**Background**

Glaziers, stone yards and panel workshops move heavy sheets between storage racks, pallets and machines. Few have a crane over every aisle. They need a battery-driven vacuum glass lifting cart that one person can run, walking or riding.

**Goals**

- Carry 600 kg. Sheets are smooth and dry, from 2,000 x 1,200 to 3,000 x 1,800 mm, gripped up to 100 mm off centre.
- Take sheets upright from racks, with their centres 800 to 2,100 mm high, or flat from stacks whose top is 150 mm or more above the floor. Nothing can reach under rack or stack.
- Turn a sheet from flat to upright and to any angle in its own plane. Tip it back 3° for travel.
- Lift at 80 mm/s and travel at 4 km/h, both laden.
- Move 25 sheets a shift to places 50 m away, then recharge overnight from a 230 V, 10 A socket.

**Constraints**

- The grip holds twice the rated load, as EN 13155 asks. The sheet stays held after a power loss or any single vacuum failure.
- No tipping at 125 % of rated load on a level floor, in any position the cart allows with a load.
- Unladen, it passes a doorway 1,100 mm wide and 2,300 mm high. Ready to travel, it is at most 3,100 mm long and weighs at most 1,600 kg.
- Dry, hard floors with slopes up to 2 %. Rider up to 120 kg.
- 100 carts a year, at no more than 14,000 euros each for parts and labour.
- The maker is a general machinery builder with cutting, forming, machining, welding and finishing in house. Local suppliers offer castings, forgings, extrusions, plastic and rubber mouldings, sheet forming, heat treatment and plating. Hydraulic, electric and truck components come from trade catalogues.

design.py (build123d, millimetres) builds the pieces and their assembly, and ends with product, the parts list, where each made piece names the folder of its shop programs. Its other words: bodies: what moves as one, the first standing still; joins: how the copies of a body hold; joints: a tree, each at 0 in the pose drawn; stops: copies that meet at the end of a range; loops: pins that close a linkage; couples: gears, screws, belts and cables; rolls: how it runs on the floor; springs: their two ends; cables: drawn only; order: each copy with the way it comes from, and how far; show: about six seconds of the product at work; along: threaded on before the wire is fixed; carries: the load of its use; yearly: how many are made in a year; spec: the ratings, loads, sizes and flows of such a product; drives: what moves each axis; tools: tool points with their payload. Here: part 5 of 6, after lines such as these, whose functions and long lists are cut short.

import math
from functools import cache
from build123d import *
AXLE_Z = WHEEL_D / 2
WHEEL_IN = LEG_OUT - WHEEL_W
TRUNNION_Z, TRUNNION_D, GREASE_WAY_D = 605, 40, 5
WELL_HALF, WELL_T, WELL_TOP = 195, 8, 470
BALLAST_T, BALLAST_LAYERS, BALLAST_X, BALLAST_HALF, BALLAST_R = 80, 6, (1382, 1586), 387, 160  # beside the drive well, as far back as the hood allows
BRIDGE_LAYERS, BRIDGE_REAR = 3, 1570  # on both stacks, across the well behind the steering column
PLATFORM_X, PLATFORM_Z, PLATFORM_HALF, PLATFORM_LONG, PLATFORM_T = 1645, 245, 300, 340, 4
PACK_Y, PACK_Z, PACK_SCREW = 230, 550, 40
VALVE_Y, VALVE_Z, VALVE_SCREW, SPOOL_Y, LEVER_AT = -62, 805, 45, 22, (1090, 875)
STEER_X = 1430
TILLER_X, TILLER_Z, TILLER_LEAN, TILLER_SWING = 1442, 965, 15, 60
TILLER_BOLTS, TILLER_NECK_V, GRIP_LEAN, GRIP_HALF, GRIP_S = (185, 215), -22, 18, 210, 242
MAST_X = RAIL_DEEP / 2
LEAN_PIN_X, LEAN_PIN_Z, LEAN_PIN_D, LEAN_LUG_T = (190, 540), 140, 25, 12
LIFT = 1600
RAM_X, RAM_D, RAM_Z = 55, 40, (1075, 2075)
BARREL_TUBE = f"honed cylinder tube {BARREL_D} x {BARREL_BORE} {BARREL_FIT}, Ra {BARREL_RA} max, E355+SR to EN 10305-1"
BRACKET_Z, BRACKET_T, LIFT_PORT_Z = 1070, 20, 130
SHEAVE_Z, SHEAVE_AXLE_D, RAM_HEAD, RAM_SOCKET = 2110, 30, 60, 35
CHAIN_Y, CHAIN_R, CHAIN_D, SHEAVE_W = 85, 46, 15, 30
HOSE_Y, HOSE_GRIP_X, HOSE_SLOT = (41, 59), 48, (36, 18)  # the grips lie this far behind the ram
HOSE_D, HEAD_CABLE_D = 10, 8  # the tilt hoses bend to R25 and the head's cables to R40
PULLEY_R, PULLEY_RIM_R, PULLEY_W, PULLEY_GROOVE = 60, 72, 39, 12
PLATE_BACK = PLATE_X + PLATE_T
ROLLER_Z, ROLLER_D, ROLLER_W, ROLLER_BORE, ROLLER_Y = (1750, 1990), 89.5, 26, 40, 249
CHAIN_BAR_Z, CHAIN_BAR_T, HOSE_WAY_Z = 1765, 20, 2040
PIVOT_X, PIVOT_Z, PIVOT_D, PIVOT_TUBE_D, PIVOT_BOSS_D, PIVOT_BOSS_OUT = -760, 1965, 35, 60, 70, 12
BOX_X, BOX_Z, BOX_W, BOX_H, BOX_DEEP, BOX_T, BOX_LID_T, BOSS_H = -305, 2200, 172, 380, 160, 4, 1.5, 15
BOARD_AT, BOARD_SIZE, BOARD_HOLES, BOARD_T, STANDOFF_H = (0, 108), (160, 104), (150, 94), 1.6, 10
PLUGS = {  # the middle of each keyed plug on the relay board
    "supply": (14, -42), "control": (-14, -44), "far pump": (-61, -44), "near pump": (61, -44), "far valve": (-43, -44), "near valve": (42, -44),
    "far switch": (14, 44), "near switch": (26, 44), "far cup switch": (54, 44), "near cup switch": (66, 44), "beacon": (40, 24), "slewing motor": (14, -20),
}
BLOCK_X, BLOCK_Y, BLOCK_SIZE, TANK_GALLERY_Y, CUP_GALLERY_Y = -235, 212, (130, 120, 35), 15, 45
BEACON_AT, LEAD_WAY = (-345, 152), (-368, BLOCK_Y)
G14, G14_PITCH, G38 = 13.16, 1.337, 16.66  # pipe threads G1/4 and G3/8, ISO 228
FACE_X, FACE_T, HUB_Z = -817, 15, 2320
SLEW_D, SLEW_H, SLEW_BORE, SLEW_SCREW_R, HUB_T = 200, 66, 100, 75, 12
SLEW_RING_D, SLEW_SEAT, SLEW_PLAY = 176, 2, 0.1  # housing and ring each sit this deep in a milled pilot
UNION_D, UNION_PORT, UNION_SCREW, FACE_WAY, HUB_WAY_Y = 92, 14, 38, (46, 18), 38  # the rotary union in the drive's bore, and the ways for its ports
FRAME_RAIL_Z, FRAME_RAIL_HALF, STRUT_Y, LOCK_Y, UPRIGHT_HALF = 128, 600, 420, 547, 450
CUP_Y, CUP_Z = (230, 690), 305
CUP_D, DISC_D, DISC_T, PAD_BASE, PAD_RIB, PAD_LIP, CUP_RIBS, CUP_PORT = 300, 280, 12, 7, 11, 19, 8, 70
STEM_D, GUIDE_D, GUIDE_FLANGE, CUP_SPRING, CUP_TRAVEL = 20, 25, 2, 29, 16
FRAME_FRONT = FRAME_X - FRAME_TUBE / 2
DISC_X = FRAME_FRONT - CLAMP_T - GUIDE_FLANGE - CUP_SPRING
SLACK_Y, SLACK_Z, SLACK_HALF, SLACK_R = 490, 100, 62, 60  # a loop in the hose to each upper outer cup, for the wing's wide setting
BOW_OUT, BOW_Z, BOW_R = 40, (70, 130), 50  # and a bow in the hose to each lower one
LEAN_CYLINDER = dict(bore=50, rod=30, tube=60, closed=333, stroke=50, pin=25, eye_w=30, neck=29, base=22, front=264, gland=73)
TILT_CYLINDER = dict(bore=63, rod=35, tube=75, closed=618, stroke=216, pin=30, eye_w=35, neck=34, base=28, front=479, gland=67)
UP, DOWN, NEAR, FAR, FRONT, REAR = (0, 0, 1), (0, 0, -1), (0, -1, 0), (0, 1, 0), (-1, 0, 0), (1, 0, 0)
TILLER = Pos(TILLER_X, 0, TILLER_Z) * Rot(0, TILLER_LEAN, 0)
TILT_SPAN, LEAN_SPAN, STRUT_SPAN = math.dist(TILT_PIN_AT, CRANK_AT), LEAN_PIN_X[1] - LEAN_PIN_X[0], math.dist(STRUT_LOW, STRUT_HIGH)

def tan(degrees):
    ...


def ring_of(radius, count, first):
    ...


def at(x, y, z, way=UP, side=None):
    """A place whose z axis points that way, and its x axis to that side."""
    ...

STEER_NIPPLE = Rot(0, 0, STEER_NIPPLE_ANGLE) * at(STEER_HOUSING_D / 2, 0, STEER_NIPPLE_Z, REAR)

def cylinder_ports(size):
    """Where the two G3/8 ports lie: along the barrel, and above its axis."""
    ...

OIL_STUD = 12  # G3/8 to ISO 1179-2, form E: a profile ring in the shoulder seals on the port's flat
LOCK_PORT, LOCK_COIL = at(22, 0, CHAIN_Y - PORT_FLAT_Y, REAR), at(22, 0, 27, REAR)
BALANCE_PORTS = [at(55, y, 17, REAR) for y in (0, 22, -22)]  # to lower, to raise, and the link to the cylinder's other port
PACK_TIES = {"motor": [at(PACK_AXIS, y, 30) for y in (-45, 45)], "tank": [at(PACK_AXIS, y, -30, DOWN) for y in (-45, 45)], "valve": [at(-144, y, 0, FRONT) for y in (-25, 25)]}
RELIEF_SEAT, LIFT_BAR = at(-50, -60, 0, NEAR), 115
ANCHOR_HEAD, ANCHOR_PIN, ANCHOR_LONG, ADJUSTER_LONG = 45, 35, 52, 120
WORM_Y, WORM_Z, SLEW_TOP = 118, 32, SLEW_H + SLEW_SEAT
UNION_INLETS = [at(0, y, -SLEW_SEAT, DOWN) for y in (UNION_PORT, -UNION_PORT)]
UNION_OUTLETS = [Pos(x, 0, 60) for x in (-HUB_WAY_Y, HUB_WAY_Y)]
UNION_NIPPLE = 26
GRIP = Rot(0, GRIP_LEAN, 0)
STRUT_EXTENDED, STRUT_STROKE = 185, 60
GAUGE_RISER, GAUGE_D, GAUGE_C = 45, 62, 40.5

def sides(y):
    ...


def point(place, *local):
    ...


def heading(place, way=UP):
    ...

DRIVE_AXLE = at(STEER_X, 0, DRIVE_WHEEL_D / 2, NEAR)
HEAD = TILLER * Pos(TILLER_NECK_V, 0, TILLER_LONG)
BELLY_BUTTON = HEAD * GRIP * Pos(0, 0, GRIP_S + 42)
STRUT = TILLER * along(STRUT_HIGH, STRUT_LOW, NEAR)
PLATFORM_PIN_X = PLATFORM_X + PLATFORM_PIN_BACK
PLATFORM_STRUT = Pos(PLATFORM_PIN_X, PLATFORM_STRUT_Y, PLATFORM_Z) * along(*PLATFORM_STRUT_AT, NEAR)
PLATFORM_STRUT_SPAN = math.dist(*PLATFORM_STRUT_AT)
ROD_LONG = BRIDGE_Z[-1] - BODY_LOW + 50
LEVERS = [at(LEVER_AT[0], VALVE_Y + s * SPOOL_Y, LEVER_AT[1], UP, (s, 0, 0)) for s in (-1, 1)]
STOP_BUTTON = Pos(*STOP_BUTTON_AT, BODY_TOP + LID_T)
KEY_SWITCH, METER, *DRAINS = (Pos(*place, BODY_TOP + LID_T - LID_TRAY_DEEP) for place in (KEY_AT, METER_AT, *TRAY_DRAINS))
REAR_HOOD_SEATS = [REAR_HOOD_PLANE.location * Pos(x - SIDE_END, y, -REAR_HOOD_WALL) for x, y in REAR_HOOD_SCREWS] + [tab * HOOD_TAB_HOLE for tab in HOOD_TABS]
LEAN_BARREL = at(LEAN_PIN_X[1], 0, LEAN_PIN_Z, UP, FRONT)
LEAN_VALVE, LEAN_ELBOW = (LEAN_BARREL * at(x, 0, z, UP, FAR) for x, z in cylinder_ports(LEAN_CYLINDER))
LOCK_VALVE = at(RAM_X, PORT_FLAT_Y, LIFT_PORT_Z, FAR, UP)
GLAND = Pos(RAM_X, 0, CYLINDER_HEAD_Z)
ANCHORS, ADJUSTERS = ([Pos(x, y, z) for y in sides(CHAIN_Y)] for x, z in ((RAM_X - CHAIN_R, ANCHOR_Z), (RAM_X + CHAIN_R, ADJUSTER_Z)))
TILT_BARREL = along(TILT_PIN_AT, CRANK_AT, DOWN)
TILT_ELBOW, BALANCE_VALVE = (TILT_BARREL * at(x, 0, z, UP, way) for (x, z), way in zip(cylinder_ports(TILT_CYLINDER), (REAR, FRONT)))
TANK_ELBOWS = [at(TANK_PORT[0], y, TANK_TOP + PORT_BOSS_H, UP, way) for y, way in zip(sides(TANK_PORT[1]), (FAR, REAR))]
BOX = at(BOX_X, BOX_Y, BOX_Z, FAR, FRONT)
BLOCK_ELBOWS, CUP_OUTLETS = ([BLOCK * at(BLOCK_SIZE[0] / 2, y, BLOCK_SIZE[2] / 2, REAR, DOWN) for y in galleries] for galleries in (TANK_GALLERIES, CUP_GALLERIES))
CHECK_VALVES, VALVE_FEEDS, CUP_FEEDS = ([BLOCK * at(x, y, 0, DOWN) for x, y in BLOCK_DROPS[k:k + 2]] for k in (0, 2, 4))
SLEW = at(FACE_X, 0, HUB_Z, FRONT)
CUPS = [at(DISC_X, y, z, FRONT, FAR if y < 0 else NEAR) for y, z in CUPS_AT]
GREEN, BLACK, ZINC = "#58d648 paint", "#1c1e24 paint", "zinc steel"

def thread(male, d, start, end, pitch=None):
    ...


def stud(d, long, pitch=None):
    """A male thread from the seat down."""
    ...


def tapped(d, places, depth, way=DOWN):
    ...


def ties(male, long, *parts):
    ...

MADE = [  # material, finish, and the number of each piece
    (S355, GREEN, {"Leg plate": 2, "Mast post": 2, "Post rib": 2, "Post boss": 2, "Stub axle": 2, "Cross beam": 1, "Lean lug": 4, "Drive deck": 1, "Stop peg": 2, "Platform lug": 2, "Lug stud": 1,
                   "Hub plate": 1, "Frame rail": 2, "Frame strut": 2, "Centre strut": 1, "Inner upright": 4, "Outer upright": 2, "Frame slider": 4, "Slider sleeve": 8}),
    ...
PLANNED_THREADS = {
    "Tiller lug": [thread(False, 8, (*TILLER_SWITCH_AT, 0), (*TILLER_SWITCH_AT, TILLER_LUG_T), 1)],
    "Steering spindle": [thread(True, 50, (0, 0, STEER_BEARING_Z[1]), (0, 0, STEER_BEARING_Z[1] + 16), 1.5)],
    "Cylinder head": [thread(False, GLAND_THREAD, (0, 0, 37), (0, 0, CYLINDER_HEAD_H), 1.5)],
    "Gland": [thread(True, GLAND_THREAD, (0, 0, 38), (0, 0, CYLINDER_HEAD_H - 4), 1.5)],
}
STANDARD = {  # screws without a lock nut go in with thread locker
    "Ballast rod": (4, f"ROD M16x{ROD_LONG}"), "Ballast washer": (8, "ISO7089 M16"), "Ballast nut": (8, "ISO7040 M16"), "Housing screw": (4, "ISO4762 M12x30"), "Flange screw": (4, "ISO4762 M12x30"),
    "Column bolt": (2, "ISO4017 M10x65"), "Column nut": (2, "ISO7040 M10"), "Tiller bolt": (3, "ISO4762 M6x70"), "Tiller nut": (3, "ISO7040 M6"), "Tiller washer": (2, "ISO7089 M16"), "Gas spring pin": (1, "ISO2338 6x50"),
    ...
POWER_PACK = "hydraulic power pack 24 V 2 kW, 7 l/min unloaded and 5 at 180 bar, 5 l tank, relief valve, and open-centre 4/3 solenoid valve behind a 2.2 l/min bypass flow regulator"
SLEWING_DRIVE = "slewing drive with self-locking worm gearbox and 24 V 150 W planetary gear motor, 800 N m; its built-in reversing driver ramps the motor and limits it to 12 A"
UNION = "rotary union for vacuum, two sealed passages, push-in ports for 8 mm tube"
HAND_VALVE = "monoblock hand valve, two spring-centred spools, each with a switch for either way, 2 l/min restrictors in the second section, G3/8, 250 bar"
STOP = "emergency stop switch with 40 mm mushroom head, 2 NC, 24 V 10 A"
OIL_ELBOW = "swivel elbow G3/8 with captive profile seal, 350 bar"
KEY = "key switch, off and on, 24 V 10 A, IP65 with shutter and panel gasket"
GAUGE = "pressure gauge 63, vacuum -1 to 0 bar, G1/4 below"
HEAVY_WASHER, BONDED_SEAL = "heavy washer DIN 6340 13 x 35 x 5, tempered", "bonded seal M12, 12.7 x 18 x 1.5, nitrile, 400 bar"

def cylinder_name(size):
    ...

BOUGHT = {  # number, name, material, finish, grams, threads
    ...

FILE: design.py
    "Mains inlet": (1, "mains inlet socket 230 V 10 A with earth pin, panel gasket and spring cap, IP54, 22 mm", "PA6", "black plastic", 35, stud(22, 18, 1.5)),
    "Tray drain": (2, "drain fitting M22 x 1.5 with flat flange, gasket and 10 mm hose tail", "PA6", "black plastic", 8, stud(22, 16, 1.5)),
    "Earth terminal": (1, "crimp ring terminal M6, 1.5 to 2.5 mm2", "copper", "nickel", 2),
    "Earth washer": (1, "serrated lock washer 6.4 x 11 x 1", "spring steel", ZINC, 0.5),
    "Main contactor": (1, "DC contactor 24 V 250 A continuous, with magnetic blow-outs, breaks 1500 A", "PA6", "black plastic", 1000),
    "Contactor": (1, "DC contactor 24 V 150 A", "PA6", "black plastic", 420),
    "Main fuse": (1, "fuse holder with 225 A strip fuse, 48 V", "PA6", "black plastic", 110),
    "Fuse block": (1, "covered blade fuse block with minus bar, four separately fed ways: 30, 15, 15 and 10 A, 32 V", "PA6", "black plastic", 120),
    "Battery plug": (1, "two-pole battery connector pair 350 A, 48 V", "PC", "red plastic", 640),
    "Battery isolator": (1, "battery master switch 24 V 300 A, breaks under load, padlockable, M52 panel mount with gasket, IP67", "PA6-GF30", "red plastic", 330, stud(52, 13, 2)),
    "Isolator nut": (1, "ring nut M52 x 2", "PA6", "black plastic", 5, [thread(False, 52, (0, 0, 0), (0, 0, 6), 2)]),
    "Release timer": (1, "on-delay timer relay 24 V, fixed 2 s, two make contacts 5 A", "PA6", "black plastic", 90),
    "Horn": (1, "disc horn 24 V 1.5 A", "steel", "black paint", 190),
    "Pump block": (1, POWER_PACK, "aluminium", "aluminium", 3200, tapped(10, [(0, y, 0) for y in sides(PACK_SCREW)], 20, FRONT) + ties(False, 14, *PACK_TIES)),
    "Pump motor": (1, POWER_PACK, "steel", "black paint", 8000, ties(True, 10, "motor")),
    "Oil tank": (1, POWER_PACK, "HDPE", "white plastic", 5500, ties(True, 10, "tank")),
    "Tilt valve": (1, POWER_PACK, "steel", "black paint", 1900, ties(True, 10, "valve")),
    "Hand valve": (1, HAND_VALVE, "cast iron", "black paint", 4600, tapped(8, [(0, y, 0) for y in sides(VALVE_SCREW)], 16, FRONT) + [thread(False, 20, point(RELIEF_SEAT), point(RELIEF_SEAT, 0, 0, -22), 1.5)]),
    "Lift relief valve": (1, f"relief valve cartridge M20 x 1.5, 25 l/min, set to {LIFT_BAR} bar and sealed", "steel", ZINC, 150, stud(20, 20, 1.5)),
    "Valve lever": (2, HAND_VALVE, "steel", "black plastic", 90),
    "Pendant": (1, "pendant station 24 V, IP65, with two shrouded buttons at its ends and five sunk keys", "ABS", "yellow plastic", 600),
    "Stop button body": (1, STOP, "PA6", "yellow plastic", 42, stud(22, 13, 1.5)),
    "Stop button head": (1, STOP, "PA6", "red plastic", 14),
    "Key switch": (1, KEY, "PA6", "chrome", 70, stud(22, 13, 1.5)),
    "Vacuum key switch": (1, KEY, "PA6", "chrome", 70, stud(22, 13, 1.5)),
    "Battery meter": (1, "battery and hour meter 24 V, 52 mm, IP65 with panel gasket", "ABS", "black plastic", 80, stud(52, 13, 2)),
    "Meter nut": (1, "ring nut M52 x 2", "PA6", "black plastic", 5, [thread(False, 52, (0, 0, 0), (0, 0, 6), 2)]),
    "Ring nut": (7, "ring nut M22 x 1.5", "PA6", "grey plastic", 3, [thread(False, 22, (0, 0, 0), (0, 0, 6), 1.5)]),
    "Beacon": (1, "flashing buzzer lamp 6 to 30 V 1 W, 22 mm", "PC", "#3a3d42 plastic", 45, stud(22, 13, 1.5)),
    "Lean cylinder barrel": (1, cylinder_name(LEAN_CYLINDER), "steel", BLACK, 3160, tapped(G38, [(x, 0, z) for x, z in cylinder_ports(LEAN_CYLINDER)], 14)),
    "Lean cylinder rod": (1, cylinder_name(LEAN_CYLINDER), "steel", "chrome", 2600),
    "Tilt cylinder barrel": (1, cylinder_name(TILT_CYLINDER), "steel", BLACK, 7190, tapped(G38, [(x, 0, z) for x, z in cylinder_ports(TILT_CYLINDER)], 14)),
    "Tilt cylinder rod": (1, cylinder_name(TILT_CYLINDER), "steel", "chrome", 6000),
    "Lift lock valve": (1, "solenoid seat valve 24 V 20 W, normally closed and tight both ways, with 5 l/min lowering regulator and manual override, on a G3/8 banjo bolt with seals, 250 bar", "steel", "black paint", 1100,
                        stud(G38, OIL_STUD)),
    "Lean elbow": (1, OIL_ELBOW, "steel", ZINC, 110, stud(G38, OIL_STUD)),
    "Tilt elbow": (1, OIL_ELBOW, "steel", ZINC, 110, stud(G38, OIL_STUD)),
    "Counterbalance valve": (2, "dual counterbalance valve on a G3/8 banjo bolt with seals, pilot ratio 4.5 to 1, set to 160 bar, body 350 bar", "steel", ZINC, 1400, stud(G38, OIL_STUD)),
    "Rod seal": (1, "hydraulic rod seal 40 x 50 x 7, polyurethane u-cup, 400 bar", "polyurethane rubber", "blue rubber", 5),
    "Piston seal": (1, "hydraulic piston seal 50 x 40 x 7, polyurethane u-cup, 400 bar", "polyurethane rubber", "blue rubber", 5),
    "Bonded seal ring": (1, BONDED_SEAL, "steel", ZINC, 1),
    "Bonded seal lip": (1, BONDED_SEAL, "rubber NBR", "black rubber", 0.1),
    "Wiper": (1, "snap-in rod wiper 40 x 48 x 4/7, NBR", "rubber NBR", "black rubber", 3),
    "Chain anchor": (2, "anchor bolt M16 for leaf chain BL534", "steel", ZINC, 200, stud(16, ANCHOR_LONG)),
    "Chain adjuster": (2, f"adjustable anchor bolt M16 x {ADJUSTER_LONG} for leaf chain BL534", "steel", ZINC, 300, stud(16, ADJUSTER_LONG)),
    "Inlet grommet": (1, "rubber grommet for a 30 mm hole", "rubber NBR", "black rubber", 4),
    "Outlet grommet": (1, "push-in cable grommet for a 20 mm hole", "rubber NBR", "black rubber", 2),
    "Lead grommet": (1, "push-in cable grommet for a 20 mm hole", "rubber NBR", "black rubber", 2),
    "Vacuum pump": (2, "diaphragm vacuum pump 24 V 45 W, 35 l/min, -85 kPa", "aluminium", "black plastic", 750),
    "Vacuum filter": (2, "vacuum filter with water trap, 8 mm tube", "PC", "light grey plastic", 60),
    "Vacuum valve": (2, "bistable 3/2 vacuum solenoid valve, two separate coils 24 V 5 W, 8 mm tube", "aluminium", "blue plastic", 220),
    "Standoff": (4, "hexagon spacer M3 x 10, male and female", "brass", "nickel", 2, stud(3, 6) + tapped(3, [(0, 0, STANDOFF_H)], 7)),
    "Vacuum elbow": (4, "push-in elbow G1/4, 8 mm tube, swivelling, 10 bar", "brass", "nickel", 22, stud(G14, 7)),
    "Check valve": (2, "push-in non-return valve G1/4, 8 mm tube, for vacuum", "brass", "nickel", 30, stud(G14, 7)),

    "Vacuum fitting": (6, "push-in fitting G1/4, 8 mm tube, 10 bar", "brass", "nickel", 17, stud(G14, 7)),
    "Vacuum switch": (2, "vacuum switch G1/4, change-over contact 24 V 2 A, -60 to -70 kPa", "brass", "black plastic", 60, stud(G14, 9)),
    "Cup switch": (2, "vacuum switch G1/4, 24 V 2 A, closed while the vacuum is better than -55 kPa", "brass", "black plastic", 60, stud(G14, 9)),
    "Gauge riser": (2, f"gauge extension G1/4 x {GAUGE_RISER}", "brass", "nickel", 65, stud(G14, 9) + tapped(G14, [(0, 0, GAUGE_RISER)], 14)),
    "Gauge case": (2, GAUGE, "stainless steel 304", "stainless steel", 130, stud(G14, 11)),
    "Gauge dial": (2, GAUGE, "aluminium", "white paint", 4),
    "Slewing housing": (1, SLEWING_DRIVE, "ductile iron", BLACK, 8500, tapped(12, [(x, y, -SLEW_SEAT) for x, y in ring_of(SLEW_SCREW_R, 6, 30)], 22, UP)),
    "Slewing motor": (1, SLEWING_DRIVE, "steel", BLACK, 2600),
    "Slewing ring": (1, SLEWING_DRIVE, "steel", BLACK, 4200, tapped(12, [(x, y, SLEW_TOP) for x, y in ring_of(SLEW_SCREW_R, 6, 0)], 24)),
    "Union body": (1, UNION, "aluminium", "aluminium", 490, tapped(6, [(0, y, -SLEW_SEAT) for y in sides(UNION_SCREW)], 16, UP)),
    "Union rotor": (1, UNION, "aluminium", "aluminium", 350),
    "Buffer": (1, "rubber stop 50 x 25 with M8 stud", "rubber NR", "black rubber", 80, stud(8, 23)),
    "Rivet nut": (1, "blind rivet nut M8, flat head, sheet 3-5.5, steel", "steel", ZINC, 7.3, tapped(8, [(0, 0, -11)], 8)),
    "Manifold": (2, "push-in manifold, five ports for 8 mm tube", "PBT-GF30", "black plastic", 60),
    "Cup valve": (8, "angle shut-off cock G1/4, 8 mm tube", "brass", "nickel", 45, stud(G14, 7)),
}
PIECES = {name: {"folder": name.lower().replace(" ", "_"), "material": material, "finish": finish} for material, finish, names in MADE for name in names}
PIECES |= {name: PIECES[name] | {"threads": threads} for name, threads in PLANNED_THREADS.items()}
PIECES["Lift cylinder barrel"] |= {"stock": BARREL_TUBE}
PIECES |= {name: {"bought": standard} for name, (_, standard) in STANDARD.items()}
PIECES |= {name: dict(zip(("bought", "material", "finish", "grams", "threads"), entry[1:])) for name, entry in BOUGHT.items()}
PIECES |= {name: entry | {"flexible": True} for name, entry in PIECES.items() if name.endswith("circlip")}
NUMBER = {name: count for *_, names in MADE for name, count in names.items()} | {name: entry[0] for name, entry in (STANDARD | BOUGHT).items()}


def named(*names):
    """Copies by name; the bare name of a piece stands for all its copies."""
    return [copy for name in names for copy in ([f"{name}-{k + 1}" for k in range(NUMBER[name])] if name in NUMBER else [name])]


def some(name, *numbers):
    return [f"{name}-{k}" for k in numbers]


def joined(how, first, *others):
    return [[first, other, how] for other in named(*others)]


def put(names, way=None, travel=None, **more):
    return {"put": named(*([names] if isinstance(names, str) else names))} | ({"from": list(way), "travel": travel} if way else {}) | more


def group(name, *steps):
    return {"group": name, "steps": list(steps)}


def from_outside(name, travel, first=1):
    """A near and a far copy, each from its own side."""
    return [put(f"{name}-{first}", NEAR, travel), put(f"{name}-{first + 1}", FAR, travel)]


def pinned(pin, travel, *rings, first=1):
    return [put(pin, NEAR, travel), *[step for ring in rings for step in from_outside(ring, 12, first)]]


SIDES = [(1, "near", NEAR, FAR), (2, "far", FAR, NEAR)]  # copy, name, outward, inward
LEG_COVER, SIDE_PLATE, TANK = {1: "Near leg cover-1", 2: "Far leg cover-1"}, {1: "Side plate-1", 2: "Far side plate-1"}, {1: "Near tank-1", 2: "Far tank-1"}
CLIPPED = {"Platform circlip": "Platform pin", "Tiller circlip": "Tiller pin", "Axle circlip": "Stub axle", "Lean circlip": "Lean pin", "Sheave circlip": "Sheave axle", "Roller circlip": "Roller stub",
           "Tilt circlip": "Tilt pin", "Pivot circlip": "Pivot pin"}
CUP_NUMBERS = range(1, len(CUPS) + 1)
UPRIGHTS = some("Outer upright", 1, 1) + named("Inner upright") + some("Outer upright", 2, 2)

BODIES = {
    "chassis": named("Cross beam"),
    **{f"{side} wheel": [f"Wheel hub-{k}", f"Tyre-{k}", f"Hub cap-{k}", *some("Wheel bearing outer ring", k, k + 2)] for k, side, *_ in SIDES},
    "steering": named("Steering spindle", "Steering flange", "Spindle nut", "Flange screw", "Steering bearing cone", "Drive gearbox", "Drive motor", "Drive brake", "Steering column", "Column bolt", "Column nut",
                      "Tiller collar", "Tiller lug", "Tiller switch", "Tiller switch nut", "Cable bush-1", "Tiller pin", "Tiller washer", "Tiller circlip", "Gas spring pin", "Short sleeve"),
    "drive wheel": named("Drive wheel hub", "Drive tyre"),
    "tiller": named("Tiller arm", "Tiller head", "Tiller key", "Horn button", "Tiller bolt", "Tiller nut", "Long sleeve"),
    **{f"{side} throttle": [f"Throttle-{k}"] for k, side, *_ in SIDES}, "belly button": named("Belly button"),
    "gas spring": named("Gas spring tube"), "gas spring rod": named("Gas spring rod"),
    "platform": named("Platform", "Platform rib", "Rib stud", "Stud circlip-1"), "platform spring": named("Platform spring tube"), "platform spring rod": named("Platform spring rod"),
    "lift lever": ["Valve lever-1"], "lean lever": ["Valve lever-2"], "stop button": named("Stop button head"),
    "mast": named("Mast rail", "Foot plate", "Foot tie", "Mid tie", "Top tie", "Top bracket", "Cylinder bracket", "Trunnion boss", "Trunnion shim", "Thrust washer", "Trunnion pin", "Trunnion screw",
                  "Guard rail", "Mast guard", "Guard bush", "Guard screw", "Plumb switch", "Plumb switch screw",
                  "Rail cap", "Rail cap screw", "Switch tab", "Limit switch", "Limit switch nut", *some("Lean lug", 3, 4), "Lean pin-1", *some("Lean shim", 1, 2), *some("Lean circlip", 1, 2), "Lift lock valve", "Cylinder base",
                  "Lift cylinder barrel", "Cylinder head", "Base washer", "Base screw", "Gland", "Gland O-ring", "Rod seal", "Wiper", "Chain adjuster", "Adjuster nut", *some("Anchor nut", 1, 2), "Hose grommet-1", "Cable grommet-1"),
    "lean cylinder": named("Lean cylinder barrel", "Lean elbow", "Counterbalance valve-2"), "lean rod": named("Lean cylinder rod"),
    "ram": named("Ram", "Piston", "Piston seal", "Bonded seal ring", "Bonded seal lip", "Piston screw", "Ram head", "Set screw", "Sheave axle", "Sheave circlip"),
    **{f"{side} sheave": [f"Sheave-{k}", f"Sheave bush-{k}"] for k, side, *_ in SIDES},
    **{f"{side} hose pulley": [f"Hose pulley-{k}"] for k, side, *_ in SIDES},
    "carriage": named("Carriage plate", "Roller plate", "Roller stub", "Mast roller inner ring", "Roller circlip", "Guide shim", "Side guide", "Chain bar", "Chain anchor", *some("Anchor nut", 3, 4), "Arm plate", "Pivot boss",
                      "Near tank", "Far tank", "Tank cap", "Port boss", "Tilt lug", "Tilt pin-1", *some("Tilt shim", 1, 2), *some("Tilt circlip", 1, 2), "Pivot pin", "Pivot set screw", "Pivot shim", "Pivot circlip",
                      "Weld boss", "Vacuum box", "Box screw", "Box cover",
                      "Box cover screw", "Inlet grommet", "Outlet grommet", "Lead grommet", "Vacuum pump", "Vacuum filter", "Vacuum valve", "Box unit screw", "Standoff", "Relay board", "Board screw", "Vacuum block", "Block screw",
                      "Vacuum elbow", "Check valve", "Vacuum fitting", "Vacuum switch", "Cup switch", "Gauge riser", "Gauge case", "Gauge dial", "Beacon", "Ring nut-3", "Hose grommet-2", "Cable grommet-2"),
    **{f"roller {k}": [f"Mast roller-{k}"] for k in (1, 2, 3, 4)},
    "tilt cylinder": named("Tilt cylinder barrel", "Tilt elbow", "Counterbalance valve-1"), "tilt rod": named("Tilt cylinder rod"),
    "head": named("Face plate", "Crank cheek", "Pivot tube", "Pivot bush", "Tilt pin-2", *some("Tilt shim", 3, 4), *some("Tilt circlip", 3, 4), "Slewing housing", "Slewing motor", "Slewing screw", "Union body", "Union screw"),
    "frame": named("Slewing ring", "Union rotor", "Hub plate", "Hub screw", "Frame rail", "Frame strut", "Centre strut", "Rivet nut", "Buffer", "Inner upright", "Outer upright", "Frame slider", "Slider sleeve", "Slider bolt", "Slider nut", "Manifold", "Manifold screw",
                   "Cup clamp", "Clamp bolt", "Clamp nut", "Stem guide", "Cup spring", *some("Cable bush", 2, 3)),
    **{f"cup {k}": [f"{name}-{k}" for name in ("Cup disc", "Cup pad", "Cup stem", "Disc screw", "Cup pin", "Cup valve", "Stem washer", "Stem nut")] for k in CUP_NUMBERS},
}

JOINS = [  # all welds are MIG fillets
    *joined("weld", "Cross beam-1", "Leg plate", *some("Lean lug", 1, 2)), *joined("weld", "Deck-1", "Leg plate", "Front bulkhead"),
    *joined("weld", "Rear bulkhead-1", "Leg plate", *SIDE_PLATE.values(), "Well wall", "Drive deck", "Ballast shelf"), *joined("weld", "Drive deck-1", "Well wall", "Stop peg"),
    *joined("weld", "Front bulkhead-1", *SIDE_PLATE.values()), *joined("weld", "Bumper-1", *SIDE_PLATE.values(), "Well wall", "Ballast shelf", "Platform lug", "Hood tab"), *joined("weld", "Console back-1", *SIDE_PLATE.values()),
    *joined("weld", "Niche-1", "Niche end"), *joined("weld", SIDE_PLATE[2], "Niche", "Niche end"),
    *joined("weld", "Platform rib-2", "Rib stud"), *joined("weld", "Platform lug-2", "Lug stud"), *joined("snap", "Stud circlip-1", "Rib stud"), *joined("snap", "Stud circlip-2", "Lug stud"),
    *joined("weld", "Platform-1", "Platform rib"), *joined("weld", "Steering spindle-1", "Steering flange"), *joined("weld", "Tiller collar-1", "Steering column", "Tiller lug"),
    *joined("weld", "Foot plate-1", "Mast rail"), *joined("weld", "Foot tie-1", "Foot plate", "Mast rail", *some("Lean lug", 3, 4)), *joined("weld", "Mid tie-1", "Mast rail", "Cylinder bracket"),
    *joined("weld", "Top tie-1", "Top bracket"), *joined("weld", "Mast rail-2", "Switch tab"), *joined("weld", "Lift cylinder barrel-1", "Cylinder base", "Cylinder head"),
    *joined("weld", "Carriage plate-1", "Roller plate", "Near tank", "Far tank", "Arm plate", "Tilt lug"), *joined("weld", "Chain bar-1", "Roller plate"), *joined("weld", "Arm plate-2", "Weld boss"),
    *joined("weld", "Face plate-1", "Crank cheek"), *joined("weld", "Pivot tube-1", "Crank cheek"),
    *joined("weld", "Frame rail-1", "Hub plate", "Frame strut", "Centre strut", *some("Inner upright", 2, 4)), *joined("weld", "Frame rail-2", "Hub plate", "Frame strut", "Centre strut", *some("Inner upright", 1, 3)),
    *joined("press", "Steering housing-1", "Steering bearing cup", "Spindle seal", "Steering cap"), *joined("press", "Steering cap-1", "Cap seal"), *joined("press", "Gas spring pin-1", "Tiller lug"),
    *joined("press", "Pivot tube-1", "Pivot bush"), *joined("press", "Steering column-1", "Cable bush-1"), *joined("press", "Hub plate-1", *some("Cable bush", 2, 3)), *joined("press", "Vacuum box-1", "Lead grommet", "Outlet grommet"),
    *joined("crimp", "Centre strut-1", "Rivet nut"),
    *joined("press", "Gland-1", "Rod seal"), *joined("press", "Piston-1", "Piston seal"),  # the u-cups are sprung into their grooves
    *joined("glue", "Pendant-1", "Pendant magnet"), *joined("magnet", "Niche-1", "Pendant magnet"),
    *[join for k, *_ in SIDES for join in (
        *joined("weld", f"Leg plate-{k}", LEG_COVER[k], f"Mast post-{k}", f"Stub axle-{k}"), *joined("weld", f"Mast post-{k}", f"Post boss-{k}", f"Post rib-{k}"),
        *joined("weld", LEG_COVER[k], f"Post rib-{k}", SIDE_PLATE[k]), *joined("weld", f"Well wall-{k}", f"Ballast shelf-{k}"),
        *joined("weld", f"Mast rail-{k}", f"Top bracket-{k}", f"Trunnion boss-{k}", f"Guard rail-{k}"), *joined("weld", f"Roller plate-{k}", *some("Roller stub", k, k + 2)),
        *joined("weld", TANK[k], f"Tank cap-{k}", f"Port boss-{k}", f"Arm plate-{k}"), *joined("weld", f"Arm plate-{k}", f"Pivot boss-{k}"), *joined("weld", f"Outer upright-{k}", *some("Frame slider", k, k + 2)),
        *joined("press", f"Post boss-{k}", f"Trunnion bush-{k}"), *joined("press", f"Sheave-{k}", f"Sheave bush-{k}"), *joined("press", f"Wheel hub-{k}", f"Hub cap-{k}", *some("Wheel bearing outer ring", k, k + 2)))],
    *[[f"{clip}-{k + 1}", f"{pin}-{k * NUMBER[pin] // NUMBER[clip] + 1}", "snap"] for clip, pin in CLIPPED.items() for k in range(NUMBER[clip])],
    *[join for k in (1, 2, 3, 4) for join in joined("press", f"Roller stub-{k}", f"Side guide-{k}", f"Mast roller inner ring-{k}") + joined("weld", f"Frame slider-{k}", *some("Slider sleeve", k, k + 4))],
    *[join for k in CUP_NUMBERS for join in ([f"Cup pad-{k}", f"Cup disc-{k}", "glue"], [f"Cup pin-{k}", f"Cup disc-{k}", "press"], [f"Stem guide-{k}", UPRIGHTS[k - 1], "glue"])],  # rubber adhesive, retaining compound
]


def joint(name, kind, on, moves, place, axis, travel=None, **more):
    return {"name": name, "type": kind, "on": on, "moves": moves, "at": list(place), "axis": list(axis)} | ({"range": list(travel)} if travel else {}) | more


JOINTS = [
    joint("steering", "hinge", "chassis", "steering", (STEER_X, 0, WELL_TOP), UP, (-90, 90), holds_by="hand"),
    joint("travel", "hinge", "steering", "drive wheel", point(DRIVE_AXLE), NEAR),
    *[joint(f"{side} wheel", "hinge", "chassis", f"{side} wheel", (0, way[1] * WHEEL_IN, AXLE_Z), NEAR) for _, side, way, _ in SIDES],
    joint("tiller", "hinge", "steering", "tiller", point(TILLER), FAR, (0, TILLER_SWING), holds_by="hand"),  # the gas spring raises it when it is let go
    # Both throttle wings sit on one shaft, and they, the belly button and the valve levers spring back inside their units; the stop button latches
    *[joint(f"{side} throttle", "hinge", "tiller", f"{side} throttle", point(HEAD * GRIP, 0, 0, GRIP_S), FAR, (-30, 30), holds_by="hand") for _, side, *_ in SIDES],
    joint("belly button", "slide", "tiller", "belly button", point(BELLY_BUTTON), heading(BELLY_BUTTON, DOWN), (0, 4), holds_by="hand"),
    joint("gas spring eye", "hinge", "tiller", "gas spring", point(STRUT), FAR),
    joint("gas spring stroke", "slide", "gas spring", "gas spring rod", point(STRUT, STRUT_SPAN, 0, 0), heading(STRUT, REAR), (STRUT_EXTENDED - STRUT_STROKE - STRUT_SPAN, STRUT_EXTENDED - STRUT_SPAN)),
    joint("platform", "hinge", "chassis", "platform", (PLATFORM_PIN_X, 0, PLATFORM_Z), FAR, (0, 90), holds_by="hand"),  # its gas spring carries most of its weight; folded, it leans past centre and two magnets hold it
    joint("platform spring eye", "hinge", "platform", "platform spring", point(PLATFORM_STRUT), FAR),
    joint("platform spring stroke", "slide", "platform spring", "platform spring rod", point(PLATFORM_STRUT, PLATFORM_STRUT_SPAN, 0, 0), heading(PLATFORM_STRUT, REAR),
          (STRUT_EXTENDED - STRUT_STROKE - PLATFORM_STRUT_SPAN, STRUT_EXTENDED - PLATFORM_STRUT_SPAN)),
    *[joint(name, "hinge", "chassis", name, point(lever), FAR, (-12, 12), holds_by="hand") for name, lever in zip(("lift lever", "lean lever"), LEVERS)],
    joint("stop button", "slide", "chassis", "stop button", point(STOP_BUTTON), DOWN, (0, 5), holds_by="hand"),
    joint("lean", "hinge", "chassis", "mast", (MAST_X, 0, TRUNNION_Z), FAR, (-2, 4)),
    joint("lean cylinder eye", "hinge", "chassis", "lean cylinder", point(LEAN_BARREL), FAR),
    joint("lean stroke", "slide", "lean cylinder", "lean rod", (LEAN_PIN_X[0], 0, LEAN_PIN_Z), FRONT, [LEAN_CYLINDER["closed"] + s - LEAN_SPAN for s in (0, LEAN_CYLINDER["stroke"])]),
    joint("lift", "slide", "mast", "carriage", (MAST_X, 0, ROLLER_Z[1]), UP, (-LIFT, 0)),
    joint("ram", "slide", "mast", "ram", point(GLAND), UP, (-LIFT / 2, 0)),
    *[joint(f"{side} {name}", "hinge", "ram", f"{side} {name}", (RAM_X, way[1] * y, SHEAVE_Z), FAR) for _, side, way, _ in SIDES for name, y in (("sheave", CHAIN_Y), ("hose pulley", HOSE_Y[0]))],
    *[joint(f"roller {k + 1}", "hinge", "carriage", f"roller {k + 1}", place, FAR) for k, place in enumerate((MAST_X, y, z) for z in ROLLER_Z for y in sides(ROLLER_Y + ROLLER_W / 2))],
    joint("tilt", "hinge", "carriage", "head", (PIVOT_X, 0, PIVOT_Z), NEAR, (0, 90)),
    joint("tilt cylinder eye", "hinge", "carriage", "tilt cylinder", point(TILT_BARREL), FAR),
    joint("tilt stroke", "slide", "tilt cylinder", "tilt rod", point(TILT_BARREL, TILT_SPAN, 0, 0), heading(TILT_BARREL, REAR), [TILT_CYLINDER["closed"] + s - TILT_SPAN for s in (0, TILT_CYLINDER["stroke"])]),
    joint("rotation", "hinge", "head", "frame", point(SLEW), FRONT),
    *[joint(f"cup {k}", "slide", "frame", f"cup {k}", point(cup), REAR, (0, CUP_TRAVEL)) for k, cup in zip(CUP_NUMBERS, CUPS)],
]
STOPS = [
    ("steering", 90, "Steering flange-1", "Stop peg-1"), ("steering", -90, "Steering flange-1", "Stop peg-2"), ("tiller", 0, "Tiller arm-1", "Tiller lug-1"), ("tiller", TILLER_SWING, "Tiller arm-1", "Tiller lug-1"),
    ("platform", 0, "Platform-1", "Platform lug-1"), ("platform", 90, "Platform-1", "Platform lug-1"), ("lift", 0, "Piston-1", "Gland-1"), ("lift", -LIFT, "Piston-1", "Cylinder base-1"),
    ("ram", 0, "Piston-1", "Gland-1"), ("ram", -LIFT / 2, "Piston-1", "Cylinder base-1"),
    *[stop for k in CUP_NUMBERS for stop in ((f"cup {k}", 0, f"Stem washer-{k}", UPRIGHTS[k - 1]), (f"cup {k}", CUP_TRAVEL, f"Cup disc-{k}", f"Stem guide-{k}"))],
]

CHASSIS_ORDER = [
    put("Cross beam"), put(some("Lean lug", 1, 2), FRONT, 40), *from_outside("Leg plate", 40), put("Deck", UP, 40), *from_outside("Stub axle", 40),
    *[step for k, _, out, _ in SIDES for step in (put(LEG_COVER[k], out, 100), put(f"Mast post-{k}", UP, 40), put(f"Post boss-{k}", out, 40), put(f"Post rib-{k}", out, 60))],
    put("Rear bulkhead", REAR, 40), put("Well wall", REAR, 40), group("drive deck", put("Drive deck"), put("Stop peg", DOWN, 40)), put("@drive deck", UP, 420), put("Ballast shelf", REAR, 480),
    put("Front bulkhead", UP, 40), put("Side plate", NEAR, 40), group("far side", put("Far side plate"), put("Niche", NEAR, 30), put("Niche end", NEAR, 80)), put("@far side", FAR, 100),
    put("Bumper", REAR, 420), put("Platform lug", REAR, 40), put("Lug stud", FAR, 20),
    put("Hood tab", FRONT, 30), put("Console back", UP, 80),
    *from_outside("Trunnion bush", 80), put(some("Grease nipple", 1, 2), UP, 20), put("Mains inlet", FAR, 60), put("Ring nut-4", NEAR, 50),
    put("Bulkhead edge trim", REAR, 20), put("Deck edge trim", UP, 20), put("Battery grommet", FRONT, 20), put("Cable gland", DOWN, 30), put("Cable gland nut", UP, 20),
    *[step for k, side, *_ in SIDES for step in (group(f"{side} catch", put(f"Platform magnet-{k}"), put(f"Magnet nut-{k}", FRONT, 20)), put(f"@{side} catch", REAR, 20))],
    *[step for k, side, out, inward in SIDES for step in (
        group(f"{side} wheel", put([f"Wheel hub-{k}", f"Tyre-{k}"]), put([f"Wheel bearing outer ring-{k}", f"Wheel bearing inner ring-{k}"], inward, 40),
              put([f"Wheel bearing outer ring-{k + 2}", f"Wheel bearing inner ring-{k + 2}"], out, 40)),
        put(f"@{side} wheel", out, 100), put(f"Axle circlip-{k}", out, 30), put(f"Hub cap-{k}", out, 30))],
]
BALLAST_ORDER = [
    *[put(some("Ballast plate", k, k + BALLAST_LAYERS), path=[[0, 0, max(300 - BALLAST_T * (k - 1), 20)], [500, 0, 0]]) for k in range(1, BALLAST_LAYERS + 1)],
    *[put(f"Ballast bridge-{k + 1}", path=[[0, 0, 20], [300, 0, 0]]) for k in range(BRIDGE_LAYERS)],
    put("Ballast rod", DOWN, ROD_LONG + 20), put(some("Ballast washer", 1, 2, 3, 4), DOWN, 40), put(some("Ballast nut", 1, 2, 3, 4), DOWN, 40), put(some("Ballast washer", 5, 6, 7, 8), UP, 40), put(some("Ballast nut", 5, 6, 7, 8), UP, 40),
]
STEERING_ORDER = [
    group("steering head", put("Steering housing"), put(["Steering bearing cup-1", "Steering bearing cone-1"], DOWN, 50), put("Spindle seal", DOWN, 30), put(["Steering bearing cup-2", "Steering bearing cone-2"], UP, 40)),
    put("@steering head", path=[[0, 0, 60], [400, 0, 0]]), put("Housing screw", path=[[0, 0, 130], [400, 0, 0]]),
    group("spindle", put("Steering flange"), put("Steering spindle", UP, 30)),
    put("@spindle", DOWN, 650), put("Spindle nut", UP, 130), group("steering cap", put("Steering cap"), put("Cap seal", UP, 20)), put("@steering cap", UP, 130), put("Grease nipple-3", heading(STEER_NIPPLE), 20),
    put(["Drive gearbox", "Drive motor", "Drive brake", "Drive wheel hub", "Drive tyre"], DOWN, 400), put("Flange screw", path=[[0, 0, 280], [400, 0, 0]]),
    group("column", put("Tiller collar"), put("Steering column", DOWN, 50), put("Tiller lug", UP, 30), put("Tiller switch", FAR, 30), put("Tiller switch nut", path=[[0, -10, 0], [-60, 0, 0]]), put("Cable bush-1", FRONT, 30),
          put(["Gas spring tube", "Gas spring rod"], heading(STRUT, FRONT), 150), put("Short sleeve", REAR, 60), put("Gas spring pin", NEAR, 60)),
    put("@column", UP, 400), put("Column bolt", NEAR, 80), put("Column nut", FAR, 30),
    put("Tiller arm", heading(TILLER, FRONT), 150), put("Tiller washer", heading(TILLER, REAR), 70), *pinned("Tiller pin", 90, "Tiller circlip"), put("Long sleeve", heading(TILLER, REAR), 80),
    put(["Tiller head", "Throttle", "Belly button", "Tiller key", "Horn button"], heading(TILLER), 90), put("Tiller bolt", NEAR, 90), put("Tiller nut", FAR, 30),
]
POWER_ORDER = [
    put(["Pump block", "Pump motor", "Oil tank", "Tilt valve"], path=[[-45, 0, 0], [0, 0, 700]]), put("Pack screw", REAR, 520),
    group("panel", put("Electrical panel"), put(["Traction controller", "Charger", "Main contactor", "Contactor", "Main fuse", "Fuse block", "Battery plug", "Horn", "Release timer"], REAR, 30), put("Unit screw", REAR, 40)),
    put("@panel", path=[[45, 0, 0], [0, 0, 500]]), put("Panel screw", path=[[100, 0, 0], [0, 0, 500]]), put("Earth terminal", REAR, 20), put("Earth washer", REAR, 20), put("Earth screw", path=[[100, 0, 0], [0, 0, 200]]),
    group("hand valve", put(["Hand valve", "Valve lever"]), put("Lift relief valve", NEAR, 30)), put("@hand valve", path=[[-45, 0, 0], [0, 0, 250]]), put("Valve screw", REAR, 520),
    put("Vacuum key switch", FAR, 140), put("Ring nut-7", path=[[0, -50, 0], [0, 0, 450]]), put("Battery isolator", FAR, 140), put("Isolator nut", path=[[0, -65, 0], [0, 0, 350]]),
    put("Battery-1", FRONT, 200), put("Battery strap-1", UP, 40), put("Strap screw-1", UP, 30), put("Strap screw-2", FRONT, 30), put("Battery shelf", UP, 320), put("Shelf screw", UP, 30),
    put("Battery-2", FRONT, 200), put("Battery strap-2", UP, 40), put("Strap bolt", UP, 30), put("Strap nut", DOWN, 20), put("Strap screw-3", FRONT, 30),
]
MAST_ORDER = [
    group("mast", put("Foot plate"), put("Mast rail", UP, 40), put("Foot tie", REAR, 40), put(some("Lean lug", 3, 4), REAR, 40), put("Mid tie", REAR, 40), put("Cylinder bracket", FRONT, 140),
          *from_outside("Top bracket", 40), put("Top tie", REAR, 40), *from_outside("Trunnion boss", 40), put("Guard rail", REAR, 40), put("Switch tab", REAR, 30)),
    put("@mast", UP, 700), put("Trunnion shim", UP, 100), put("Thrust washer", UP, 100), *from_outside("Trunnion pin", 100), *from_outside("Trunnion screw", 110),
    group("lean cylinder", put(["Lean cylinder barrel", "Lean cylinder rod"]), put("Lean elbow", UP, 30)),
    put("@lean cylinder", DOWN, 200), *pinned("Lean pin-1", 80, "Lean shim", "Lean circlip"), *pinned("Lean pin-2", 80, "Lean shim", "Lean circlip", first=3), put("Counterbalance valve-2", UP, 30),
    *[group(f"{side} tank", put(TANK[k]), put(f"Tank cap-{k}", FRONT, 30), put(f"Port boss-{k}", UP, 20)) for k, side, *_ in SIDES],
    group("carriage", put("Carriage plate"), put("Roller plate", REAR, 40), *from_outside("Roller stub", 40), *from_outside("Roller stub", 40, 3), put("Chain bar", DOWN, 100), put("Tilt lug", FRONT, 40),
          put("@near tank", FRONT, 40), put("@far tank", FRONT, 40), *from_outside("Arm plate", 40), *from_outside("Pivot boss", 30), put("Weld boss", FAR, 30),
          *[step for k, _, out, _ in SIDES for n in (k, k + 2) for step in (put([f"Mast roller-{n}", f"Mast roller inner ring-{n}"], out, 50), put(f"Roller circlip-{n}", out, 20), put(f"Guide shim-{n}", out, 20), put(f"Side guide-{n}", out, 30))]),
    put("@carriage", UP, 400), put("Rail cap", UP, 30), put("Rail cap screw", UP, 40), put("Limit switch", REAR, 30), put("Limit switch nut", REAR, 60), put("Plumb switch", REAR, 30), put("Plumb switch screw", REAR, 30),
    group("barrel", put("Lift cylinder barrel"), put("Cylinder base", DOWN, 30), put("Cylinder head", UP, 30)),
    group("ram", put("Ram"), put("Piston", DOWN, 50), put(["Bonded seal ring", "Bonded seal lip"], DOWN, 30), put("Piston screw", DOWN, 130), put("Piston seal", DOWN, 30)),
    group("gland", put("Gland"), put("Gland O-ring", DOWN, 30), put("Rod seal", DOWN, 50), put("Wiper", UP, 20)),
    group("lift cylinder", put("@barrel"), put("@ram", UP, 200), put("@gland", UP, 1000)),
    put("@lift cylinder", UP, 2300), put("Base washer", DOWN, 20), put("Base screw", DOWN, 30), put("Lift lock valve", FAR, 30),
    *[group(f"{side} sheave", put(f"Sheave-{k}"), put(f"Sheave bush-{k}", out, 40)) for k, side, out, _ in SIDES],
    group("sheave head", put("Ram head"), put("Sheave axle", NEAR, 150), put("Set screw-2", UP, 30), *from_outside("Hose pulley", 90), put("@near sheave", NEAR, 50), put("@far sheave", FAR, 50),
          *from_outside("Sheave circlip", 20), put("Set screw-1", FRONT, 30)),
    put("@sheave head", UP, 330), group("near adjuster", put("Chain adjuster-1"), put("Adjuster nut-1", DOWN, 80)), group("far adjuster", put("Chain adjuster-2"), put("Adjuster nut-2", DOWN, 80)),
    put("@near adjuster", UP, 70), put("@far adjuster", UP, 70), put("Chain anchor", UP, 70), put("Anchor nut", DOWN, 50),
    put(["Hose grommet-1", "Cable grommet-1"], DOWN, 30), put(["Hose grommet-2", "Cable grommet-2"], FRONT, 30), put("Mast guard", REAR, 40), put("Guard bush", REAR, 20), put("Guard screw", REAR, 30),
]
HEAD_ORDER = [
    put(some("Vacuum elbow", 1, 2), UP, 30),
    group("tilt bracket", put("Pivot tube"), *from_outside("Crank cheek", 100), put("Face plate", FRONT, 30), *from_outside("Pivot bush", 40), put(["Union body", "Union rotor"], FRONT, 40), put("Union screw", REAR, 50),
          put(["Slewing housing", "Slewing motor", "Slewing ring"], FRONT, 100), put("Slewing screw", REAR, 50)),
    put("@tilt bracket", FRONT, 220), *pinned("Pivot pin", 270, "Pivot shim", "Pivot circlip"), put("Pivot set screw", FRONT, 100),
    group("tilt cylinder", put(["Tilt cylinder barrel", "Tilt cylinder rod"]), put(["Tilt elbow", "Counterbalance valve-1"], heading(TILT_BARREL), 30)),
    put("@tilt cylinder", path=[heading(TILT_BARREL, (0, 0, -120)), [0, 0, 400]]), *pinned("Tilt pin-1", 170, "Tilt shim", "Tilt circlip"), *pinned("Tilt pin-2", 170, "Tilt shim", "Tilt circlip", first=3),
    *[group(f"{side} gauge", put([f"Gauge case-{k}", f"Gauge dial-{k}"]), put(f"Gauge riser-{k}", DOWN, 30)) for k, side, *_ in SIDES],
    group("vacuum block", put("Vacuum block"), put(["Check valve", *some("Vacuum fitting", 1, 2, 3, 4)], DOWN, 20), put("Vacuum switch", FRONT, 20), put("Cup switch", UP, 20),
          put(some("Vacuum elbow", 3, 4), REAR, 20), put(some("Vacuum fitting", 5, 6), REAR, 20), put("@near gauge", UP, 20), put("@far gauge", UP, 20)),
    group("vacuum box", put("Vacuum box"), put("Inlet grommet", NEAR, 20), put("Outlet grommet", DOWN, 20), put("Lead grommet", UP, 20), put(["Vacuum pump", "Vacuum filter", "Vacuum valve", "Standoff"], FAR, 170), put("Box unit screw", FAR, 170),
          put("Beacon", UP, 40), put("Ring nut-3", DOWN, 40), put("Relay board", path=[[0, 20, 0], [200, 0, 0]]), put("Board screw", FAR, 30), put("@vacuum block", UP, 50), put("Block screw", UP, 50)),
    put("@vacuum box", FAR, 40), put("Box screw", FAR, 30), put("Box cover", FAR, 180), put("Box cover screw", FAR, 20),
    *[group(f"{side} wing", put(f"Outer upright-{k}"), put(some("Frame slider", k, k + 2), inward, 30), put(some("Slider sleeve", *range(k, 9, 2)), FRONT, 60)) for k, side, _, inward in SIDES],
    *[group(f"cup {k}", put(f"Cup disc-{k}"), put(f"Cup pin-{k}", REAR, 20), put(f"Cup stem-{k}", REAR, 20), put(f"Disc screw-{k}", FRONT, 40), put(f"Cup pad-{k}", FRONT, 30), put(f"Cup valve-{k}", REAR, 20)) for k in CUP_NUMBERS],
    group("frame", put("Frame rail-1"), put(["Frame strut", "Centre strut"], UP, 30), put("Frame rail-2", UP, 30), put(some("Inner upright", 1, 3), UP, 30), put(some("Inner upright", 2, 4), DOWN, 30), put("Hub plate", REAR, 30),
          put("@near wing", NEAR, 330), put("@far wing", FAR, 330), put("Slider bolt", FRONT, 90), put("Slider nut", REAR, 30), put(["Rivet nut", "Manifold", *some("Cable bush", 2, 3)], FRONT, 30),
          put(["Buffer", "Manifold screw"], FRONT, 30), put("Cup clamp", FRONT, 60), put("Stem guide", FRONT, 70),
          put(some("Clamp bolt", *range(1, 9)), NEAR, 90), put(some("Clamp bolt", *range(9, 17)), FAR, 90), put(some("Clamp nut", *range(1, 9)), FAR, 30), put(some("Clamp nut", *range(9, 17)), NEAR, 30),
          put("Cup spring", FRONT, 40), *[put(f"@cup {k}", FRONT, 130) for k in CUP_NUMBERS], put("Stem washer", REAR, 40), put("Stem nut", REAR, 40)),
    put("@frame", FRONT, 60), put("Hub screw", FRONT, 60),
]
COVER_ORDER = [
    put("Front hood", UP, 700), put(some("Hood bush", 1, 2, 3, 4), FRONT, 20), put("Front hood screw", FRONT, 30), put("Rear hood", REAR, 500),
    *[step for k, seat in enumerate(REAR_HOOD_SEATS, 1) for step in (put(f"Hood bush-{k + 4}", heading(seat), 20), put(f"Rear hood screw-{k}", heading(seat), 30))],
    group("lid", put("Lid"), put(["Stop button body", "Stop button head"], UP, 60), put(["Key switch", "Battery meter", "Tray drain"], UP, 80), put([*some("Ring nut", 1, 2, 5, 6), "Meter nut"], DOWN, 60)),
    put("@lid", UP, 200), put("Lid bush", UP, 20), put("Lid screw", UP, 30), group("pendant", put("Pendant"), put("Pendant magnet", NEAR, 20)), put("@pendant", FAR, 90),
    group("platform", put("Platform"), put("Platform rib", REAR, 30), put("Rib stud", FAR, 20)), put("@platform", UP, 80),
    put(some("Platform shim", 1, 2), REAR, 80), put("Platform pin-1", FAR, 50), put("Platform pin-2", NEAR, 50), put("Platform shim-3", FAR, 15), put("Platform shim-4", NEAR, 15),
    *from_outside("Platform circlip", 12), *from_outside("Platform circlip", 12, 3),
    put(["Platform spring tube", "Platform spring rod"], FAR, 20), put("Stud circlip", FAR, 12),
]


def cable(d, finish, *way, bend=None):
    """A cable or hose round corners; a name among them is the body that carries those after it, and a fourth number a corner's own radius."""
    corners = []
    for item in way:
        if isinstance(item, str):
            body = item
        else:
            corners.append((body, Vector(*item[:3]), item[3] if len(item) > 3 else bend or 3.2 * d))
    runs = [(b[1] - a[1]).normalized() for a, b in zip(corners, corners[1:])]
    through = [(corners[0][0], corners[0][1], runs[0])]
    for (body, corner, radius), u, v in zip(corners[1:], runs, runs[1:]):
        lead = max(radius * tan(u.get_angle(v) / 2), d)
        through += [(body, corner - u * lead, u), (body, corner + v * lead, v)]
    through.append((corners[-1][0], corners[-1][1], runs[-1]))
    return {"d": d, "finish": finish, "through": [[body, list(place), list(run)] for k, (body, place, run) in enumerate(through) if k == 0 or (place - through[k - 1][1]).length > 0.5]}


def in_box(*corners):
    return [point(BOX, *corner) for corner in corners]


def plug(name, rise):
    """From a plug of the relay board straight out to that height over the box's back."""
    x, y = BOARD_AT[0] + PLUGS[name][0], BOARD_AT[1] + PLUGS[name][1]
    return in_box((x, y, BOX_T + STANDOFF_H + BOARD_T), (x, y, rise))


def through_top(i, k, z):
    """One of four leads, side by side up through the grommet in the box's top as far as z."""
    return [(LEAD_WAY[0] + 2.5 * i, LEAD_WAY[1] + 2.5 * k, high) for high in (2372, z)]


def from_controller(y, z, x):
    """Out of the controller's 35-way plug as far as x."""
    return ["chassis", (922, y, z), (x, y, z)]


def to_drive(y, z, end):
    """Through the rear bulkhead, and by a hanging loop to the drive unit."""
    return [(1215, y, z), (1215, y, 170), "steering", (1280, end[1], 170), (1280, end[1], end[2]), end]


def to_mast(x, y):
    """Down through the deck, forward over the cross beam, and in a bow to the mast."""
    return [(x, y, 230), (500, y, 230), (380, y, 300), "mast", (240, y, 222)]


def over_pulley(y, d):
    """Up the mast through its grip, over the pulley, and down to the grip in the carriage plate."""
    r, grip = PULLEY_R + d / 2, RAM_X + HOSE_GRIP_X
    rear, front, top = RAM_X + r, RAM_X - r, SHEAVE_Z + r
    return [(grip, y, 222), (grip, y, BRACKET_Z + BRACKET_T + 15), "ram", (rear, y, SHEAVE_Z - 30), (rear, y, top, r), (front, y, top, r), "carriage", (front, y, HOSE_WAY_Z, front - PLATE_BACK)]


def round_pivot(x, y):
    """From x along the arm, and round the front of the tilt pivot."""
    return [(x, y, 1915), (PIVOT_X + 60, y, 1915), "head", (PIVOT_X - 50, y, 1915), (PIVOT_X - 50, y, 2050)]


def on_frame(s, *corners):
    """Corners in front of the cup frame, from its middle; s mirrors them, and a third number sets one further forward."""
    return [(FRAME_FRONT - 13 - (corner[2] if len(corner) > 2 else 0), s * corner[0], HUB_Z + corner[1]) for corner in corners]


def slack_loop():
    """Corners of one turn of spare hose, which draws smaller when the wing is set out."""
    return [(i * SLACK_HALF - SLACK_Y, SLACK_Z + k * SLACK_HALF, forward) for i, k, forward in ((-1, -1, 20), (-1, 1, 16), (1, 1, 10), (1, -1, 6))]


def slack_bow(y):
    """Corners of spare hose that swings out past the cock at y, and straightens when the wing is set out."""
    return [(y + BOW_OUT, 0, 6), (y + BOW_OUT, -BOW_Z[0], 6), (y, -BOW_Z[1], 6)]


def into(place, reach, run, high=0):
    """The last straight run of a hose, into a fitting that reaches so far along its z axis, or along x if it is an elbow that high."""
    return [point(place, *((long, 0, high) if high else (0, 0, long))) for long in (reach + run, reach)]


def to_cup(s, k, y, z):
    """Along the disc into that cup's cock."""
    return [f"cup {k}", (DISC_X + 16, s * y, HUB_Z + z)]


RED, DARK, BLUE, GREY = "red rubber", "black rubber", "#1b2a55 rubber", "grey rubber"
CHAINS = [cable(CHAIN_D, "blackened steel", "mast", point(rear, 0, 0, ANCHOR_HEAD - 7), "ram", *[(RAM_X + s * CHAIN_R, y, SHEAVE_Z + CHAIN_R) for s in (1, -1)], "carriage", point(front, 0, 0, ANCHOR_HEAD - 7), bend=CHAIN_R)
          for y, rear, front in zip(sides(CHAIN_Y), ADJUSTERS, ANCHORS)]

OIL_HOSES = [  # thermoplastic, SAE 100R7: DN6, 190 bar, bends to R35; over the mast DN5, 210 bar, bends to R25
    cable(12, DARK, "chassis", (1102, 151, 550), (1102, 105, 550), (1132, 62, 785), (1132, 12, 785)),  # pump to hand valve
    cable(12, DARK, "chassis", (1062, 151, 550), (1062, 105, 550), (1092, 62, 785), (1092, 12, 785)),  # return
    cable(12, DARK, "chassis", (1048, -84, 783), (1005, -84, 783), (1005, -84, 500), (1003, 85, 430), *to_mast(1000, 85), *into(LOCK_VALVE * LOCK_PORT, 14, 56)),
    cable(12, DARK, "chassis", (1048, -40, 783), (1005, -40, 783), (1005, -40, 700), (1000, 104, 560), (1000, 104, 200), (740, -110, 200), (600, -110, 200),
          "lean cylinder", *into(LEAN_VALVE * BALANCE_PORTS[1], 14, 41)),  # lean back
    cable(12, DARK, "chassis", (1048, -40, 827), (985, -40, 827), (985, -114, 680), (985, -114, 200), (800, -130, 200), (600, -130, 200), "lean cylinder", *into(LEAN_VALVE * BALANCE_PORTS[0], 14, 61)),  # lean forward
    cable(12, DARK, "lean cylinder", *into(LEAN_ELBOW, 32, 78, 20)[::-1], *into(LEAN_VALVE * BALANCE_PORTS[2], 14, 41)),
    cable(HOSE_D, DARK, "chassis", (988, 212, 511), (988, 212, 400), (985, -HOSE_Y[0], 330), *to_mast(985, -HOSE_Y[0]), *over_pulley(-HOSE_Y[0], HOSE_D), (-150, -HOSE_Y[0], HOSE_WAY_Z),
          "tilt cylinder", *into(BALANCE_VALVE * BALANCE_PORTS[0], 14, 90)),
    cable(HOSE_D, DARK, "chassis", (988, 248, 511), (988, 248, 370), (965, -HOSE_Y[1], 305), *to_mast(965, -HOSE_Y[1]), *over_pulley(-HOSE_Y[1], HOSE_D), (-220, -HOSE_Y[1], HOSE_WAY_Z),
          "tilt cylinder", *into(BALANCE_VALVE * BALANCE_PORTS[1], 14, 60)),
    cable(HOSE_D, DARK, "tilt cylinder", *into(TILT_ELBOW, 32, 40, 20)[::-1], *into(BALANCE_VALVE * BALANCE_PORTS[2], 14, 120)),
]
DRAIN_HOSES = [cable(12, GREY, "chassis", *into(drain * at(0, 0, 0, DOWN), 40, 40)[::-1], (1120, s * 375, 800), (1120, s * 375, 150)) for s, drain in zip((-1, 1), DRAINS)]
VACUUM_HOSES = [  # each circuit: pump, check valve, block with reservoir, valve, filter, block with gauge, rotary union, manifold, four cups
    cable(8, RED, "carriage", point(TANK_ELBOWS[0], 24, 0, 16), (-180, 15, 2026), (-180, 15, 2100), (-175, 140, 2100), *into(BLOCK_ELBOWS[0], 24, 250, 16)),
    cable(8, BLUE, "carriage", point(TANK_ELBOWS[1], 24, 0, 16), (-125, 75, 2026), (-125, 75, 2085), (-160, 75, 2135), (-132, 227, 2135), *into(BLOCK_ELBOWS[1], 24, 100, 16)),
    cable(8, RED, "carriage", *in_box((30, -66, 109), (30, -40, 109), (15, 10, 125), (10, 70, 125)), *into(CHECK_VALVES[0], 32, 30)),
    cable(8, BLUE, "carriage", *in_box((-30, -66, 109), (-30, -40, 109), (-20, 5, 132), (-25, 60, 132)), *into(CHECK_VALVES[1], 32, 40)),
    cable(8, RED, "carriage", *in_box((40, 45, 59), (40, 75, 59), (25, 115, 55)), *into(VALVE_FEEDS[0], 20, 30)),
    cable(8, BLUE, "carriage", *in_box((-40, 45, 59), (-40, 75, 59)), *into(VALVE_FEEDS[1], 20, 45)),
    cable(8, RED, "carriage", *in_box((40, -49, 59), (40, -76, 59), (-5, -76, 90), (-5, 55, 90), (-15, 100, 44)), *into(CUP_FEEDS[0], 20, 30)),
    cable(8, BLUE, "carriage", *in_box((-40, -49, 59), (-40, -76, 59), (-44, -76, 135), (-55, 40, 134)), *into(CUP_FEEDS[1], 20, 50)),
    *[hose for s, colour, outlet, inlet in zip((-1, 1), (RED, BLUE), CUP_OUTLETS, UNION_INLETS) for hose in (
        cable(8, colour, "carriage", *in_box((-40 * s, -1, 59), (-40 * s, -11, 59))),
        cable(8, colour, "carriage", *into(outlet, 20, 35)[::-1], (-115, BLOCK_Y + s * CUP_GALLERY_Y, 1960), *round_pivot(-260, 141 + 5 * s), (-735, 95 + 7 * s, 2200), (-735, 60 + 7 * s, HUB_Z + s * UNION_PORT),
              *into(SLEW * inlet, UNION_NIPPLE, 54)),
        cable(8, colour, "frame", point(SLEW * UNION_OUTLETS[s > 0], 0, 0, UNION_NIPPLE), *on_frame(s, (HUB_WAY_Y, 0), (300, 12), (STRUT_Y - 20, 12))),
        cable(8, colour, "frame", *on_frame(s, (STRUT_Y + 20, 0), *slack_bow(CUP_Y[1] - CUP_PORT)), *to_cup(s, 5 + 3 * s, CUP_Y[1] - CUP_PORT, 24 - CUP_Z), bend=BOW_R),
        cable(8, colour, "frame", *on_frame(s, (STRUT_Y - 20, 36), (CUP_Y[0] - CUP_PORT, 36)), *to_cup(s, 4 + s, CUP_Y[0] - CUP_PORT, CUP_Z - 24), bend=150),
        cable(8, colour, "frame", *on_frame(s, (STRUT_Y - 20, -36), (300, -36), (60, -65 + 12 * s, 7 + 7 * s), (CUP_PORT - CUP_Y[0], -65 + 12 * s, 5 + 5 * s)), *to_cup(s, 5 - s, CUP_PORT - CUP_Y[0], 24 - CUP_Z), bend=110),
        cable(8, colour, "frame", *on_frame(s, (STRUT_Y - 20, -12), (350, -12), (280, -6, 16), (170, 40, 19 + 5 * s), (0, 70 + 8 * s, 19 + 5 * s), (-330, 85, 16)),
              *on_frame(s, *slack_loop(), (CUP_PORT - CUP_Y[1], SLACK_Z - SLACK_HALF, 6)), *to_cup(s, 4 - 3 * s, CUP_PORT - CUP_Y[1], CUP_Z - 24), bend=SLACK_R))],
]
